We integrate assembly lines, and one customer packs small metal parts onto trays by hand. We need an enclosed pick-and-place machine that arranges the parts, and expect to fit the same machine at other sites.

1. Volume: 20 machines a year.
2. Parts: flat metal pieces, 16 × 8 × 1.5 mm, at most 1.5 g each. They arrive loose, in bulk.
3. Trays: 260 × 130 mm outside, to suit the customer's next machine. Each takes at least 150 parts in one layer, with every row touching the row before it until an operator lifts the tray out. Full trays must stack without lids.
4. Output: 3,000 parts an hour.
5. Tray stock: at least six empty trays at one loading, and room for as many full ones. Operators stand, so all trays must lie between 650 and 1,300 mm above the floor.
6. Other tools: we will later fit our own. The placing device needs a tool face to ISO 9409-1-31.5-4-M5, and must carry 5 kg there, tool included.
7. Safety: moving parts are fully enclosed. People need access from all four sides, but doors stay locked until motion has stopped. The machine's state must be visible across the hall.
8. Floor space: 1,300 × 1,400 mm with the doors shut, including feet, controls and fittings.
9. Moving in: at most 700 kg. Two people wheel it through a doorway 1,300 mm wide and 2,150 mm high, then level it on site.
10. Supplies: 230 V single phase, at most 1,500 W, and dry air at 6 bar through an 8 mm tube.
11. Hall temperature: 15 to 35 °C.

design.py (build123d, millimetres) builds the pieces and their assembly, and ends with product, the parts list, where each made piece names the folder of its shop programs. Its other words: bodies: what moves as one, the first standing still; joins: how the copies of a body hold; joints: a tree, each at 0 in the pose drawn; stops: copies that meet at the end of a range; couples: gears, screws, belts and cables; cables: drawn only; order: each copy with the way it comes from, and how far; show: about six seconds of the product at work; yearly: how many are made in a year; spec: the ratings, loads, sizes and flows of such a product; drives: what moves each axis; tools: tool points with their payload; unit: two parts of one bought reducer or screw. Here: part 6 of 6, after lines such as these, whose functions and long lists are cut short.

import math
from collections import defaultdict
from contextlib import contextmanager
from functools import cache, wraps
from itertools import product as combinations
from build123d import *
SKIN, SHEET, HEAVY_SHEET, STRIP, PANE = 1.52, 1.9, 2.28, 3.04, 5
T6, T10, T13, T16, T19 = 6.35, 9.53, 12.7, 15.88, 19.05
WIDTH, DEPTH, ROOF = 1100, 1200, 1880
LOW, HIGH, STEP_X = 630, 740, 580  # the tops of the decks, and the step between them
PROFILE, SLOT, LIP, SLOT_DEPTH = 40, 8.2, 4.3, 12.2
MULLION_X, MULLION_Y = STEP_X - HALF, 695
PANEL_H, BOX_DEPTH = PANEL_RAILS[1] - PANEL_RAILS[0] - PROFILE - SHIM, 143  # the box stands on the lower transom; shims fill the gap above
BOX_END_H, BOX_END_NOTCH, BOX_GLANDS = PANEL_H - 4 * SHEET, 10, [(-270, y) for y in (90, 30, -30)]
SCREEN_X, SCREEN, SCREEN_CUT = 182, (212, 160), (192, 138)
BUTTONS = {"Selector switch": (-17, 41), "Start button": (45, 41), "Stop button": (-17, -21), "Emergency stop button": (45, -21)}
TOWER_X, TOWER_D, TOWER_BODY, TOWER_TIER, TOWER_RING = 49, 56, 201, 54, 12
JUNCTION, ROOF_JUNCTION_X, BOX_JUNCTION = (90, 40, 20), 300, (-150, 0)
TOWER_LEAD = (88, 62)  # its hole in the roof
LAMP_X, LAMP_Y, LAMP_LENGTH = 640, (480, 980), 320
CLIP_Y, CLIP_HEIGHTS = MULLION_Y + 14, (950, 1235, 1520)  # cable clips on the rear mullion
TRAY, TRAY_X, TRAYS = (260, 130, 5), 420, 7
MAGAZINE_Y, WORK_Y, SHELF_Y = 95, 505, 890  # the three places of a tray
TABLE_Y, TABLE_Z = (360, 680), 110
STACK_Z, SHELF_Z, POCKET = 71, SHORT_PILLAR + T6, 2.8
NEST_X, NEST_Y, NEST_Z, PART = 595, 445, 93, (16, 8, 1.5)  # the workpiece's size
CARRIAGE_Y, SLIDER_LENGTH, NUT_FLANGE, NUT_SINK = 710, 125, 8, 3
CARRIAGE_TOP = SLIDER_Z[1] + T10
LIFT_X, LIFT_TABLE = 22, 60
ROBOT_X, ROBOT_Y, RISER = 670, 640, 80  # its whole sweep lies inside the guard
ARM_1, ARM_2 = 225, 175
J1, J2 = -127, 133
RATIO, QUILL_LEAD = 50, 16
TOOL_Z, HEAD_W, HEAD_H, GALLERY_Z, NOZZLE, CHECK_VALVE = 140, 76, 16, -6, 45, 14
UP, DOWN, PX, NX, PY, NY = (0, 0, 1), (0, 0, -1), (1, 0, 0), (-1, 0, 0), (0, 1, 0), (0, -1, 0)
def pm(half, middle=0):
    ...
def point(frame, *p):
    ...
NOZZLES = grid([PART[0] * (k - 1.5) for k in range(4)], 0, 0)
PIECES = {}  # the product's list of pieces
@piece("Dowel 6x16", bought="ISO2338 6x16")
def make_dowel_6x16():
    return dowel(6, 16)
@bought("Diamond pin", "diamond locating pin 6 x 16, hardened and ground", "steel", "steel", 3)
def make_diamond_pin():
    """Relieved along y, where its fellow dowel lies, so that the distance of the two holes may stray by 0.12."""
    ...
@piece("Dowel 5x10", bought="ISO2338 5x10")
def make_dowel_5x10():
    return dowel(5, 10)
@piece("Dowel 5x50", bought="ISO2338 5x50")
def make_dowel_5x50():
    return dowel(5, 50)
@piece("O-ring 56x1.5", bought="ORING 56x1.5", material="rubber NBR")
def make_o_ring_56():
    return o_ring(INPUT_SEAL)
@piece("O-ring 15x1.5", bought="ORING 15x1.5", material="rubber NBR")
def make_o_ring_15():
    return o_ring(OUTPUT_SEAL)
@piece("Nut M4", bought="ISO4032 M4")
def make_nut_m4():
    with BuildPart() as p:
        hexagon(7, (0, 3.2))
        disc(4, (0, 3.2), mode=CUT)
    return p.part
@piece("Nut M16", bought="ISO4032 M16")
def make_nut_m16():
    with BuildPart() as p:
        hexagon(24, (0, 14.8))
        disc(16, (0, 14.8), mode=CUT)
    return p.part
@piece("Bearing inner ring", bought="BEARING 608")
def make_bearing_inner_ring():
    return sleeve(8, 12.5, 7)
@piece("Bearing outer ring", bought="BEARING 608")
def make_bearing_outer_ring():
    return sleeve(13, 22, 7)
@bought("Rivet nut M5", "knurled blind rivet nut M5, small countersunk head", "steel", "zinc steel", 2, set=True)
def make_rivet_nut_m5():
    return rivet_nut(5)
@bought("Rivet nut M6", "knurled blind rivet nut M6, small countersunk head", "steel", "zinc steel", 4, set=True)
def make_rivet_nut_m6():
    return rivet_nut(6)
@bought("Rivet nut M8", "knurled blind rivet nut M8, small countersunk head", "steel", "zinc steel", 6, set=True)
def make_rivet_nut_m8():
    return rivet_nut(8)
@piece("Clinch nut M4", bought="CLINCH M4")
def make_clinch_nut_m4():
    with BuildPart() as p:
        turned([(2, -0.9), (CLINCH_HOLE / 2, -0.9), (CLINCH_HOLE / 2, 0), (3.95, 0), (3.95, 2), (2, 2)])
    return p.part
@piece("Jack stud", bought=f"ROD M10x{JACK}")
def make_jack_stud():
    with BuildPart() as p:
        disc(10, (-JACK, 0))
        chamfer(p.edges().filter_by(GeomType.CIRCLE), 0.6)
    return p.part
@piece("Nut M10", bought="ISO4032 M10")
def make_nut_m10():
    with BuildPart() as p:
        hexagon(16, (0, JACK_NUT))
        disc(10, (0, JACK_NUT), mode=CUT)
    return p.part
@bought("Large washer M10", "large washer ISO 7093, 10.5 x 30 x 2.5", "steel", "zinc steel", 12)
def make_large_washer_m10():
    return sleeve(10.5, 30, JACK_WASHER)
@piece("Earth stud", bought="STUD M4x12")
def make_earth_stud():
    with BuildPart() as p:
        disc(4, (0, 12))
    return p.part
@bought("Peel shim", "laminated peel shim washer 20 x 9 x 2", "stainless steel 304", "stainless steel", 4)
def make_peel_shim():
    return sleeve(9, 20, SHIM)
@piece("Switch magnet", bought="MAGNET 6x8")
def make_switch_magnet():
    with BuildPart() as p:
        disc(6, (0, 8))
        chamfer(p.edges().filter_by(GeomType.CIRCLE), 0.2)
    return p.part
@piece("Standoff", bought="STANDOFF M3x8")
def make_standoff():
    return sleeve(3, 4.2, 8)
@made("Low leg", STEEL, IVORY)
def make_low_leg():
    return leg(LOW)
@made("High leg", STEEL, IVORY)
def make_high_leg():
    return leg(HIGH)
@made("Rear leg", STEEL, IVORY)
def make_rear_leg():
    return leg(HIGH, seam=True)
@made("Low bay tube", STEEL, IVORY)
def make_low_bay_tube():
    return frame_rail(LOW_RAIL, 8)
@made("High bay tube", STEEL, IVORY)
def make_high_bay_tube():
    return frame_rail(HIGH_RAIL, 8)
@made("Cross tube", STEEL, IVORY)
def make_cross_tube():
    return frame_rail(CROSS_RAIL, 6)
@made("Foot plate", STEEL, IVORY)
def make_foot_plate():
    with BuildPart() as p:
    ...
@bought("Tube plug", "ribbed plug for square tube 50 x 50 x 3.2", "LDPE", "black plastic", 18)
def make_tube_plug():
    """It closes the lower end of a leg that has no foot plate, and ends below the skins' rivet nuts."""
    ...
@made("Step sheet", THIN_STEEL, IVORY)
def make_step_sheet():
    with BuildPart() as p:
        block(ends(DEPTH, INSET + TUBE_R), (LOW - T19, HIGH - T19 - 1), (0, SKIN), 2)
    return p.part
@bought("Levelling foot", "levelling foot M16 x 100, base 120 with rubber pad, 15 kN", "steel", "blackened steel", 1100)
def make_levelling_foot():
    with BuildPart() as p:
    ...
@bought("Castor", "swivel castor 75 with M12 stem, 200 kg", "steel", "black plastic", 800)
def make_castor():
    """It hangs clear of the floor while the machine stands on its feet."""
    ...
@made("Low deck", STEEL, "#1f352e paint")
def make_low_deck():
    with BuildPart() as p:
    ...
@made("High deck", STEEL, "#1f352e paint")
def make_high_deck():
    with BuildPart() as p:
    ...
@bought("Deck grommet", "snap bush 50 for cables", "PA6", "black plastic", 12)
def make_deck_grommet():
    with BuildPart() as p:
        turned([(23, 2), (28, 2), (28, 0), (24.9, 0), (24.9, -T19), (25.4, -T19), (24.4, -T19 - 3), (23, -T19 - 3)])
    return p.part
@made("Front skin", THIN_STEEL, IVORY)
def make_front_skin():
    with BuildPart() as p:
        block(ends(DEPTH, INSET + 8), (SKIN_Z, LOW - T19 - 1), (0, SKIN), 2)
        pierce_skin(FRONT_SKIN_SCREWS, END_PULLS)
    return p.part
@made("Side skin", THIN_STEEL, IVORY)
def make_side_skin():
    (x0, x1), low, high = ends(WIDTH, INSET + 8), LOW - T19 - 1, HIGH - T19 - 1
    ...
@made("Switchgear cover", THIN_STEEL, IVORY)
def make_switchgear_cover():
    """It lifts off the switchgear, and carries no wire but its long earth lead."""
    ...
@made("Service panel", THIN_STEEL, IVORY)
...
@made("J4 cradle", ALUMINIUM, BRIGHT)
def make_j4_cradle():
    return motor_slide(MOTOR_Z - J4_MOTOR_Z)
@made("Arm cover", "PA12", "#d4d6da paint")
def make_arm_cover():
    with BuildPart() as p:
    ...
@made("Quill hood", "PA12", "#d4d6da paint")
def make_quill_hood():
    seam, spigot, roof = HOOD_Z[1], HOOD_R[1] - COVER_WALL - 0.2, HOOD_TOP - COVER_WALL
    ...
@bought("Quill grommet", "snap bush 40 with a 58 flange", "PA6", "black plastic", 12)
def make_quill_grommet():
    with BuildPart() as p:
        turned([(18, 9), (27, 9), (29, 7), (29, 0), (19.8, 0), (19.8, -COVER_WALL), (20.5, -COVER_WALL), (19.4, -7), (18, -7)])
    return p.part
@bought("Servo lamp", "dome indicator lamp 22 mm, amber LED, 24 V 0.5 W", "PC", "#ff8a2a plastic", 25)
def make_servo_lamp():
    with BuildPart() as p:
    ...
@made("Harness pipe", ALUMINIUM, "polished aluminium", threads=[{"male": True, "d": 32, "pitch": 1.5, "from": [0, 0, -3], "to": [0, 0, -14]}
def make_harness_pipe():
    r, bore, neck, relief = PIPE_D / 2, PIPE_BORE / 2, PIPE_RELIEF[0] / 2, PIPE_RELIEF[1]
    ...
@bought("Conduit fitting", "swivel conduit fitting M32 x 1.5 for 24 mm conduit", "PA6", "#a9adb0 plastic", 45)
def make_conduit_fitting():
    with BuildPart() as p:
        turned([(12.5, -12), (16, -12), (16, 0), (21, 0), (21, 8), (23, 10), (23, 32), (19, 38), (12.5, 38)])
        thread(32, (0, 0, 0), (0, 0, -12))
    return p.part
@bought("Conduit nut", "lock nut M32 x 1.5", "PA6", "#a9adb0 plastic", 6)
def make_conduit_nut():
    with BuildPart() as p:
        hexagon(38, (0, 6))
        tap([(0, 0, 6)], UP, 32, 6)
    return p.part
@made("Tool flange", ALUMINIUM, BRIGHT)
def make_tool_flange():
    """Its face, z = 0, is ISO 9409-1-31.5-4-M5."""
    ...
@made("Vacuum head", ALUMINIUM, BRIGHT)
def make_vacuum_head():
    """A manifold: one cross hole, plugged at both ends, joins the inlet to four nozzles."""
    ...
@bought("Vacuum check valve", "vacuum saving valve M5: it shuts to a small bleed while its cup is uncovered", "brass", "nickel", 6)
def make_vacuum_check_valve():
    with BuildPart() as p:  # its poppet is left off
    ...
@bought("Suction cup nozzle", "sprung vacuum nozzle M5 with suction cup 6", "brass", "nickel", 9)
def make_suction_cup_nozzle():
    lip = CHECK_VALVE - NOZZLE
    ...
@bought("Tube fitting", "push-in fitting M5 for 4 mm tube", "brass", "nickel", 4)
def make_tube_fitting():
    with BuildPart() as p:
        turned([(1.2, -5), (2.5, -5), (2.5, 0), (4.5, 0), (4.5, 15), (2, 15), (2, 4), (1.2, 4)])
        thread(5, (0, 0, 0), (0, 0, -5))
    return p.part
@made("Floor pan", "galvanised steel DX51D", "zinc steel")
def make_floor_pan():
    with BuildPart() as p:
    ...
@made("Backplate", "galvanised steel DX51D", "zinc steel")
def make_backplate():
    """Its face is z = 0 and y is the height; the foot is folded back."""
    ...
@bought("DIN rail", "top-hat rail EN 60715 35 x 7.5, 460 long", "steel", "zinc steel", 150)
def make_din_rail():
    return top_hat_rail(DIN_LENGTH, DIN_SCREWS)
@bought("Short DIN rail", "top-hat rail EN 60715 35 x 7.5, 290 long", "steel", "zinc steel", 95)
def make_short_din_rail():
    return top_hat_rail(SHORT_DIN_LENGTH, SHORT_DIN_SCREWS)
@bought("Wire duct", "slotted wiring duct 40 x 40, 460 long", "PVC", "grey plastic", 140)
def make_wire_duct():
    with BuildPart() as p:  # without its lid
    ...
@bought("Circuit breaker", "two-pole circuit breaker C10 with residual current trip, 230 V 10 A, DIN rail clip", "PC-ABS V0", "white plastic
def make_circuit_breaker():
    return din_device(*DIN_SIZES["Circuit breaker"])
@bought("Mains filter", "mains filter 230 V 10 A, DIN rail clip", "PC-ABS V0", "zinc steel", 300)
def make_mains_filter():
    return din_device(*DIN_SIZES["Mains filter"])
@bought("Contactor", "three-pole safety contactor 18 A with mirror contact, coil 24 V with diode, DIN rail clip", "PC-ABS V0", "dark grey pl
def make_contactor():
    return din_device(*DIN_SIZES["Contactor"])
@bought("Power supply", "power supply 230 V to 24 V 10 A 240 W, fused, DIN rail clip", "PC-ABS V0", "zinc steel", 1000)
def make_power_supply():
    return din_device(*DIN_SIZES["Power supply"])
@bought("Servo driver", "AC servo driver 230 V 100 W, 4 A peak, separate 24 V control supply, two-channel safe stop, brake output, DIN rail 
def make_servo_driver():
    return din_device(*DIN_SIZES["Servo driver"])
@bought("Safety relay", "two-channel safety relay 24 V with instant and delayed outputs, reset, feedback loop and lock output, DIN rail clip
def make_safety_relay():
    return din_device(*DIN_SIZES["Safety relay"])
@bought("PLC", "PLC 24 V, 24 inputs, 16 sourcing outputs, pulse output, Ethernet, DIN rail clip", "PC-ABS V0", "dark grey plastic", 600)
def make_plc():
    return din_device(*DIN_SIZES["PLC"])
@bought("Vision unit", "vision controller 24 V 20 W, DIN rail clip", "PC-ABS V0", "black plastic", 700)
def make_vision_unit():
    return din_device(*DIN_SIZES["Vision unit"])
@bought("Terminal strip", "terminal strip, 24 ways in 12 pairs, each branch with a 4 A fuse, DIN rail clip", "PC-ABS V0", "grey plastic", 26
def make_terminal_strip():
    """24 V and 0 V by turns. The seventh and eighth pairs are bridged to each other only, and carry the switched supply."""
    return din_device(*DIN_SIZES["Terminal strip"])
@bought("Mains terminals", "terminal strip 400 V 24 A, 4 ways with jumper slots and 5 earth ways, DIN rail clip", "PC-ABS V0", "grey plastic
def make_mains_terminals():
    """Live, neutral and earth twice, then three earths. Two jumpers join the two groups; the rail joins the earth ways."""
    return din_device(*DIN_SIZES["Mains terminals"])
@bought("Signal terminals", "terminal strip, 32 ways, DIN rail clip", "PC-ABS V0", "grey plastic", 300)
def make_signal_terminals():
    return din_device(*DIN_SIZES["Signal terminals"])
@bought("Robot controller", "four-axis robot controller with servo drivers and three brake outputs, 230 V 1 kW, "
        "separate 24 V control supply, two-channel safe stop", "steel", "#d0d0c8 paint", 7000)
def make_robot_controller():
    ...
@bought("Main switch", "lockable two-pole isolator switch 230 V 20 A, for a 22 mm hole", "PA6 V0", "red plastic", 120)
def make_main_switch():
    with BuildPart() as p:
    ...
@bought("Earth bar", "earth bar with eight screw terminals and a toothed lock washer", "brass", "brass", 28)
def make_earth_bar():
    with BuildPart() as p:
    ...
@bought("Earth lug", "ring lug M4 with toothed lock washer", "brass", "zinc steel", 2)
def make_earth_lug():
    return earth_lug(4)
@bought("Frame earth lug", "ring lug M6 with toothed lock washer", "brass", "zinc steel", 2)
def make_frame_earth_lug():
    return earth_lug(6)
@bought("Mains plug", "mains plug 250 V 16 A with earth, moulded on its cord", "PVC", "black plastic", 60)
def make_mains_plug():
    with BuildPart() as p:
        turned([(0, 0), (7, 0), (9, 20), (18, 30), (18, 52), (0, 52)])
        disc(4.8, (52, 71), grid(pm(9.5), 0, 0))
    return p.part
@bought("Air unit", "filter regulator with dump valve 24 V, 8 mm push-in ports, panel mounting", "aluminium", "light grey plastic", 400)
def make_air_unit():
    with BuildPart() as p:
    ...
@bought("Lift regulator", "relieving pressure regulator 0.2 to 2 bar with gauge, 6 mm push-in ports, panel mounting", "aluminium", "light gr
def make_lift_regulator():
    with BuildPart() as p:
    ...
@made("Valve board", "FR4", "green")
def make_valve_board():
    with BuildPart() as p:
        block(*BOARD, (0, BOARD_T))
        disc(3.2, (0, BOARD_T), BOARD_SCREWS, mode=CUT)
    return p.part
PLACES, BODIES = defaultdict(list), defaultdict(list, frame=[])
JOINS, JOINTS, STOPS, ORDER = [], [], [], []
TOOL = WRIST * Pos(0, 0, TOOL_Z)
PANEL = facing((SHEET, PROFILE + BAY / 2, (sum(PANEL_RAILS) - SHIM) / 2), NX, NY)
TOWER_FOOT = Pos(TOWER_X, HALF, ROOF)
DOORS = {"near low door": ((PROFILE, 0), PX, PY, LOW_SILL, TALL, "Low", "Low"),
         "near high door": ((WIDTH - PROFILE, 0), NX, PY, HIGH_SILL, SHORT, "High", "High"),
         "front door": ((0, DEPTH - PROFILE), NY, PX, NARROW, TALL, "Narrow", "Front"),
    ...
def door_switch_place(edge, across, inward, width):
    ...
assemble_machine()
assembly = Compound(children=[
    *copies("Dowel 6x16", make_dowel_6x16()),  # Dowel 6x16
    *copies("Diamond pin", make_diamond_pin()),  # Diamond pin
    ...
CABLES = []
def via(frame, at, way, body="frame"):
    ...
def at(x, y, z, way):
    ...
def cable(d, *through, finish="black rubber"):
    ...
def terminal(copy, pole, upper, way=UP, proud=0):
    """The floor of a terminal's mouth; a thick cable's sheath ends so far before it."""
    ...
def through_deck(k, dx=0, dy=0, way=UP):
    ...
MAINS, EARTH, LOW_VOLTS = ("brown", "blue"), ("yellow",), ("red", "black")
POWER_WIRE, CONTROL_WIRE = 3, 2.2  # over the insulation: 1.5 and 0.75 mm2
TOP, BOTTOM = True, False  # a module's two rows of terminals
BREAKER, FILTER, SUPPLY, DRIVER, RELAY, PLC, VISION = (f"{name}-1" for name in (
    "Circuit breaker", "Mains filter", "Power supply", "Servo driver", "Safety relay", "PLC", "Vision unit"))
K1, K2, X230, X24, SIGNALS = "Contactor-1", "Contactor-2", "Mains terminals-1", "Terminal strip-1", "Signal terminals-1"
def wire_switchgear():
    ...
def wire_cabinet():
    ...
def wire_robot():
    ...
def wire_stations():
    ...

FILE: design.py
def wire_guard():
    """Three cables climb the rear mullion to the roof beam and go on to the panel box: control (12 cores), safety (10 cores) and Ethernet."""
    hung = ROOF - PROFILE - JUNCTION[2] / 2
    front, back = pm(JUNCTION[0] / 2, ROOF_JUNCTION_X)
    edge, deep = BOX_JUNCTION[0] + JUNCTION[1] / 2, SHEET - BOX_DEPTH + JUNCTION[2] / 2

    def climb(y, proud, dx, dy):
        x, under = WIDTH - PROFILE - proud, ROOF - PROFILE - proud
        return [at(900 + dx, 620 + dy, 500, (0.5, 0.5, 1)), *through_deck(4, dx, dy), at(x, y, HIGH + 180, UP), at(x, y, under - 80, UP),
                at(x - 80, y, under, NX), at(back + 90, y, under, NX)]

    def into_box(k):
        gland = PANEL * Pos(*BOX_GLANDS[k], -BOX_DEPTH)
        return [at(240 + 15 * k, 660, 1700, DOWN), via(gland, (0, 0, -30), UP), via(gland, (0, 0, 15), UP)]
    for k, (pole, way) in enumerate(((6, climb(MULLION_Y, -8, 4, 0)), (26, climb(CLIP_Y + 3.5, 6, 0, 12)))):
        start = terminal(SIGNALS, pole, BOTTOM, UP, 4)
        cable(8, start, at(790, start[1][1] + 20, 240, (1, 0.6, 0.6)), *way, at(back, way[-1][1][1] - 4 * k, hung, NX), finish=("grey plastic", "white plastic")[k])
        cable(8, at(front + 12 + 14 * k, MULLION_Y, hung - JUNCTION[2] / 2, DOWN), *into_box(k),
              via(PANEL, (-215, 60 - 55 * k, -75), (1, -0.5, 0)), via(PANEL, (BOX_JUNCTION[0], 30 - 55 * k, deep + JUNCTION[2] / 2), DOWN), finish="grey plastic")
    cable(6, terminal(PLC, 1, BOTTOM, UP, 4), at(830, 300, 400, (0.3, 1, 0.3)), *climb(CLIP_Y - 4.5, 6, -10, 2), at(back + 20, MULLION_Y, hung - 50, (-1, -0.3, -1)),
          *into_box(2), via(PANEL, (-200, -70, -85), PX), via(PANEL, (110, -60, -100), PX), via(PANEL, (SCREEN_X, -40, SHEET - 42), UP), finish="white plastic")
    cable(5, via(PANEL, (edge, 5, deep), PX), via(PANEL, (110, 5, deep), PX), via(PANEL, (SCREEN_X, 5, SHEET - 42), UP), finish="grey plastic")
    for name, (bx, by) in BUTTONS.items():  # the stop has two channels, and the start button's second contact resets the safety relay
        for x in pm(4, bx) if name in ("Emergency stop button", "Start button") else [bx]:
            for y, colour in zip(pm(4, by), LOW_VOLTS):
                cable(CONTROL_WIRE, via(PANEL, (x, y, SHEET - 48), DOWN), via(PANEL, (edge, 0.7 * y - bx / 5, deep + bx - x), NX), finish=f"{colour} plastic")
    for y, side in zip(LAMP_Y, (-1, 1)):
        cable(5, at(back - 15, MULLION_Y + side * JUNCTION[1] / 2, hung, (0, side, 0)), at(back + 15, MULLION_Y + 45 * side, hung, PX),
              at(LAMP_X - 130, MULLION_Y + 45 * side, hung + 4, PX),
              at(LAMP_X - 12, y - side * (LAMP_LENGTH / 2 - 6), ROOF - 58, PX), finish="white plastic")
    cable(5, via(TOWER_FOOT, (0, 18, 32), PY), at(TOWER_X + 20, 62, ROOF + 25, (1, 0, -0.5)), at(*TOWER_LEAD, ROOF + 3, DOWN), at(*TOWER_LEAD, ROOF - 20, DOWN),
          at(TOWER_LEAD[0], 120, ROOF - 55, PY), at(TOWER_LEAD[0], 640, ROOF - 55, PY), at(150, MULLION_Y - 12, hung, PX),
          at(front, MULLION_Y - 12, hung, PX), finish="grey plastic")
    # The door switches in series, with their locks in parallel, round the inside of the headers
    round_the_roof = ["front door", "far low door", "far high door", "narrow rear door", "wide rear door", "near high door", "near low door"]
    switches = [door_switch_place(*DOORS[name][:4]) for name in round_the_roof]
    for a, b in zip(switches, switches[1:]):
        ahead = point(a.inverse(), *b.position)
        corner = [via(a, (ahead[0] - 50, -26, 7), PX), via(a, (ahead[0] - 7, -26, 50), UP)] * (ahead[2] > 1)
        cable(6, via(a, (22, -26, 7), PX), *corner, via(b, (-22, -26, 7), PX), finish="grey plastic")
    cable(6, via(switches[0], (-22, -26, 7), NX), at(110, MULLION_Y + 12, hung, PX), at(front, MULLION_Y + 12, hung, PX), finish="grey plastic")


wire_switchgear()
wire_cabinet()
wire_robot()
wire_stations()
wire_guard()


# ------------------------------------------------------------------ the product

def over(x, y):
    """Joint values that bring the row of nozzles over a place on the slope, level across it."""
    dx, dy = ROBOT_X - x, ROBOT_Y - y
    elbow = math.acos((dx * dx + dy * dy - ARM_1 ** 2 - ARM_2 ** 2) / (2 * ARM_1 * ARM_2))
    shoulder = math.atan2(dy, dx) - math.atan2(ARM_2 * math.sin(elbow), ARM_1 + ARM_2 * math.cos(elbow))
    j1, j2 = math.degrees(shoulder), math.degrees(elbow)
    return {"J1": round(j1 - J1, 1), "J2": round(j2 - J2, 1), "J4": round(180 - j1 - j2, 1)}


TIP_Z = RISER + TOOL_Z - HEAD_H - NOZZLE  # the nozzles' lips above the work plate
CUP_Z = T16 + CARRIAGE_TOP + LIFT_TABLE - T10 - 19  # the tray cups' lips
BYPASS = (TRAY_X + 60, WORK_Y - 15)  # between nest and tray: it keeps the cover off the vacuum filter

MAIN_AXES = ["J1", "J2", "J4", "J3", "transfer"]

product = {
    "name": "Enclosed multi-part pick-and-place arranging machine with a SCARA robot",
    "yearly": 20,
    "pieces": PIECES,
    "bodies": dict(BODIES),
    "joins": JOINS,
    "joints": sorted(JOINTS, key=lambda j: (MAIN_AXES + [j["name"]]).index(j["name"])),
    "stops": STOPS,
    "couples": [
        {"follows": "J1 rotor", "drive": "J1", "ratio": -RATIO, "between": ["J1 wave generator-1", "J1 flexspline-1"], "unit": True},
        {"follows": "J2 rotor", "drive": "J2", "ratio": RATIO, "between": ["J2 wave generator-1", "J2 circular spline-1"], "unit": True},
        # The ball nut also turns with J4, so that the quill keeps its height
        {"follows": "ball nut", "drive": "J3", "ratio": -360 / QUILL_LEAD, "between": ["Ball nut-1", "Quill-1"], "unit": True},
        {"follows": "J3 rotor", "drive": "ball nut", "between": ["J3 motor pulley-1", "J3 nut pulley-1"], "belt": "J3 belt-1"},
        {"follows": "J4 rotor", "drive": "J4", "between": ["J4 motor pulley-1", "J4 nut pulley-1"], "belt": "J4 belt-1"},
        {"follows": "transfer screw", "drive": "transfer", "ratio": -360 / 20, "between": ["Transfer ball screw-1", "Transfer ball nut-1"], "unit": True},
    ],
    "drives": [  # On the slope, weight turns J1 and J2 too: their spring-applied brakes hold 65 and 35 N m at the joint
        {"joint": "J1", "by": ["J1 motor-1", "J1 rotor-1"], "rated": 33, "peak": 73, "speed": 672, "brake": True},
        {"joint": "J2", "by": ["J2 motor-1", "J2 rotor-1"], "rated": 21, "peak": 44, "speed": 780, "brake": True},
        {"joint": "J3", "by": ["Brake motor-2", "Brake motor rotor-2"], "rated": 135, "peak": 400, "speed": 1120, "brake": True, "with": "J4"},
        {"joint": "J4", "by": ["J4 gear motor-1", "J4 gear motor shaft-1"], "rated": 4, "peak": 12, "speed": 1800},
        {"joint": "transfer", "by": ["Brake motor-1", "Brake motor rotor-1"], "rated": 90, "peak": 270, "speed": 600, "brake": True},
        {"joint": "lower lift", "by": ["Lift cylinder-1", "Lift table-1"], "rated": 85, "peak": 100, "speed": 200},
        {"joint": "upper lift", "by": ["Lift cylinder-2", "Lift table-2"], "rated": 85, "peak": 100, "speed": 200},
    ],
    # The SCARA's rating at its flange. The vacuum head weighs 0.2 kg; each of its cups holds 1.2 N at 0.6 bar, and lifts one part of 1.5 g at most.
    "tools": [{"on": "Tool flange-1", "at": list(TOOL.position), "payload_kg": 5}],
    # Rails
    #   230 V, 10 A, in 1.5 mm2: plug, gland, main switch, breaker, filter.
    #   Earth: the cord's core goes straight to the bar; from there to frame, all five skins and the mains terminals, and on in each unit's cable.
    #   230 V switched, 7 A: two contactors in series, to the drive power of the robot controller (1 kW) and servo driver, and to the feeders.
    #     It is shared out on the mains terminals, by one jumper for live and one for neutral.
    #   24 V, 10 A, always on: power supply, to the fused terminal strip; from there PLC, vision unit, safety relay and door locks,
    #     the control supplies and brakes of robot controller and servo driver, screen, lamps and fan (8 A).
    #   24 V switched, 0.4 A: by the third pole of both contactors, to the valve board and the dump valve.
    #     It returns by a wire from the strip's eighth pair to the 0 V of the sixth.
    #   Air: 5 bar from the air unit's dump valve to the valve bank, and through it to the pick valve; 1 bar from the lift regulator behind it.
    #   Sheathed cables carry both leads and their signal cores, and each is drawn as one
    # Loads and inputs
    #   J1 to J4 motors: robot controller, by the power socket. Encoders, J1 to J3 brakes and servo lamp: by the signal socket.
    #     J1's leads stay in the base; the others go by the pipe and the conduit.
    #   Transfer motor, encoder and brake: servo driver, through deck, cheek and work plate. Its three switches: PLC, the same way.
    #   Lifts and tray ejectors: valve bank, switched on its plus side by the PLC through the valve board; by the energy chain to the manifold.
    #   Pick valve, its vacuum switch and the pressure switch: PLC. Nest camera: vision unit. Spot lamp: terminal strip.
    #   Feeders: their controllers, each with its own run lead; the PLC halts the linear feeder for each pick, which takes the queue's push off the nest.
    #   Screen: Ethernet to the PLC. Buttons, tower light and roof lamps: signal terminals, by the control cable and two junction boxes.
    # Stopping
    #   Emergency stop and seven door switches: two channels in the safety cable to the safety relay.
    #   Its instant outputs make robot controller and servo driver brake on their path; their programs and positions are kept.
    #   0.5 s later its delayed outputs, one to each coil, drop the contactors: drive power and valves go dead, and the air is dumped.
    #   Only then are the doors unlocked. The start button resets it, if both contactors' mirror contacts have closed.
    "cables": CABLES,
    "order": ORDER,
    "show": [
        {"move": {"transfer": MAGAZINE_Y - CARRIAGE_Y}, "seconds": 1.2},  # fetch a tray
        # The heads' tubes stand higher than the nozzles: the arm swings across their lane only while the carriage is at the magazine
        {"move": {"lower lift": STACK_Z + TRAYS * TRAY[2] - CUP_Z, **over(NEST_X, NEST_Y)}, "seconds": 0.7},
        {"move": {"lower lift": 0}, "seconds": 0.15},
        {"move": {"transfer": WORK_Y + 2 - CARRIAGE_Y}, "seconds": 0.8},  # lay it on the table, where it slides against the pins
        {"move": {"lower lift": TABLE_Z + TRAY[2] - CUP_Z}, "seconds": 0.1},
        {"move": {"lower lift": 0}, "seconds": 0.1},
        {"move": {"transfer": 0}, "seconds": 0.6},
        {"move": {"J3": NEST_Z + PART[2] - TIP_Z}, "seconds": 0.25},  # pick four parts
        {"move": {"J3": 0}, "seconds": 0.25},
        {"move": over(*BYPASS), "seconds": 0.25},
        {"move": over(TRAY_X - 68, WORK_Y - 53), "seconds": 0.25},  # lay them in the first row
        {"move": {"J3": TABLE_Z + TRAY[2] - POCKET + PART[2] - TIP_Z}, "seconds": 0.25},
        {"move": {"J3": 0}, "seconds": 0.25},
        {"move": over(*BYPASS), "seconds": 0.25},
        {"move": over(NEST_X, NEST_Y), "seconds": 0.25},  # the arm waits beside the lane whenever the carriage runs
        {"move": {"transfer": WORK_Y - SHELF_Y}, "seconds": 0.8},  # stack the full tray
        {"move": {"upper lift": TABLE_Z + TRAY[2] - CUP_Z}, "seconds": 0.1},
        {"move": {"upper lift": 0}, "seconds": 0.1},
        {"move": {"transfer": 0}, "seconds": 0.8},
        {"move": {"upper lift": SHELF_Z + TRAY[2] - CUP_Z}, "seconds": 0.3},
        {"move": {"upper lift": 0}, "seconds": 0.3},
    ],
    "spec": {"grams": 520000, "volts": 230, "watts": 1500,
             # The nozzles draw air: 0.6 bar is how far the vacuum lies below the room's pressure
             "flows": [{"of": "air", "bar": 0.6, "in": list(point(TOOL, x, y, 5 - HEAD_H - NOZZLE)), "out": list(point(TOOL, 0, 0, 6)), "bore": 1.5}
                       for x, y, _ in NOZZLES]},
}
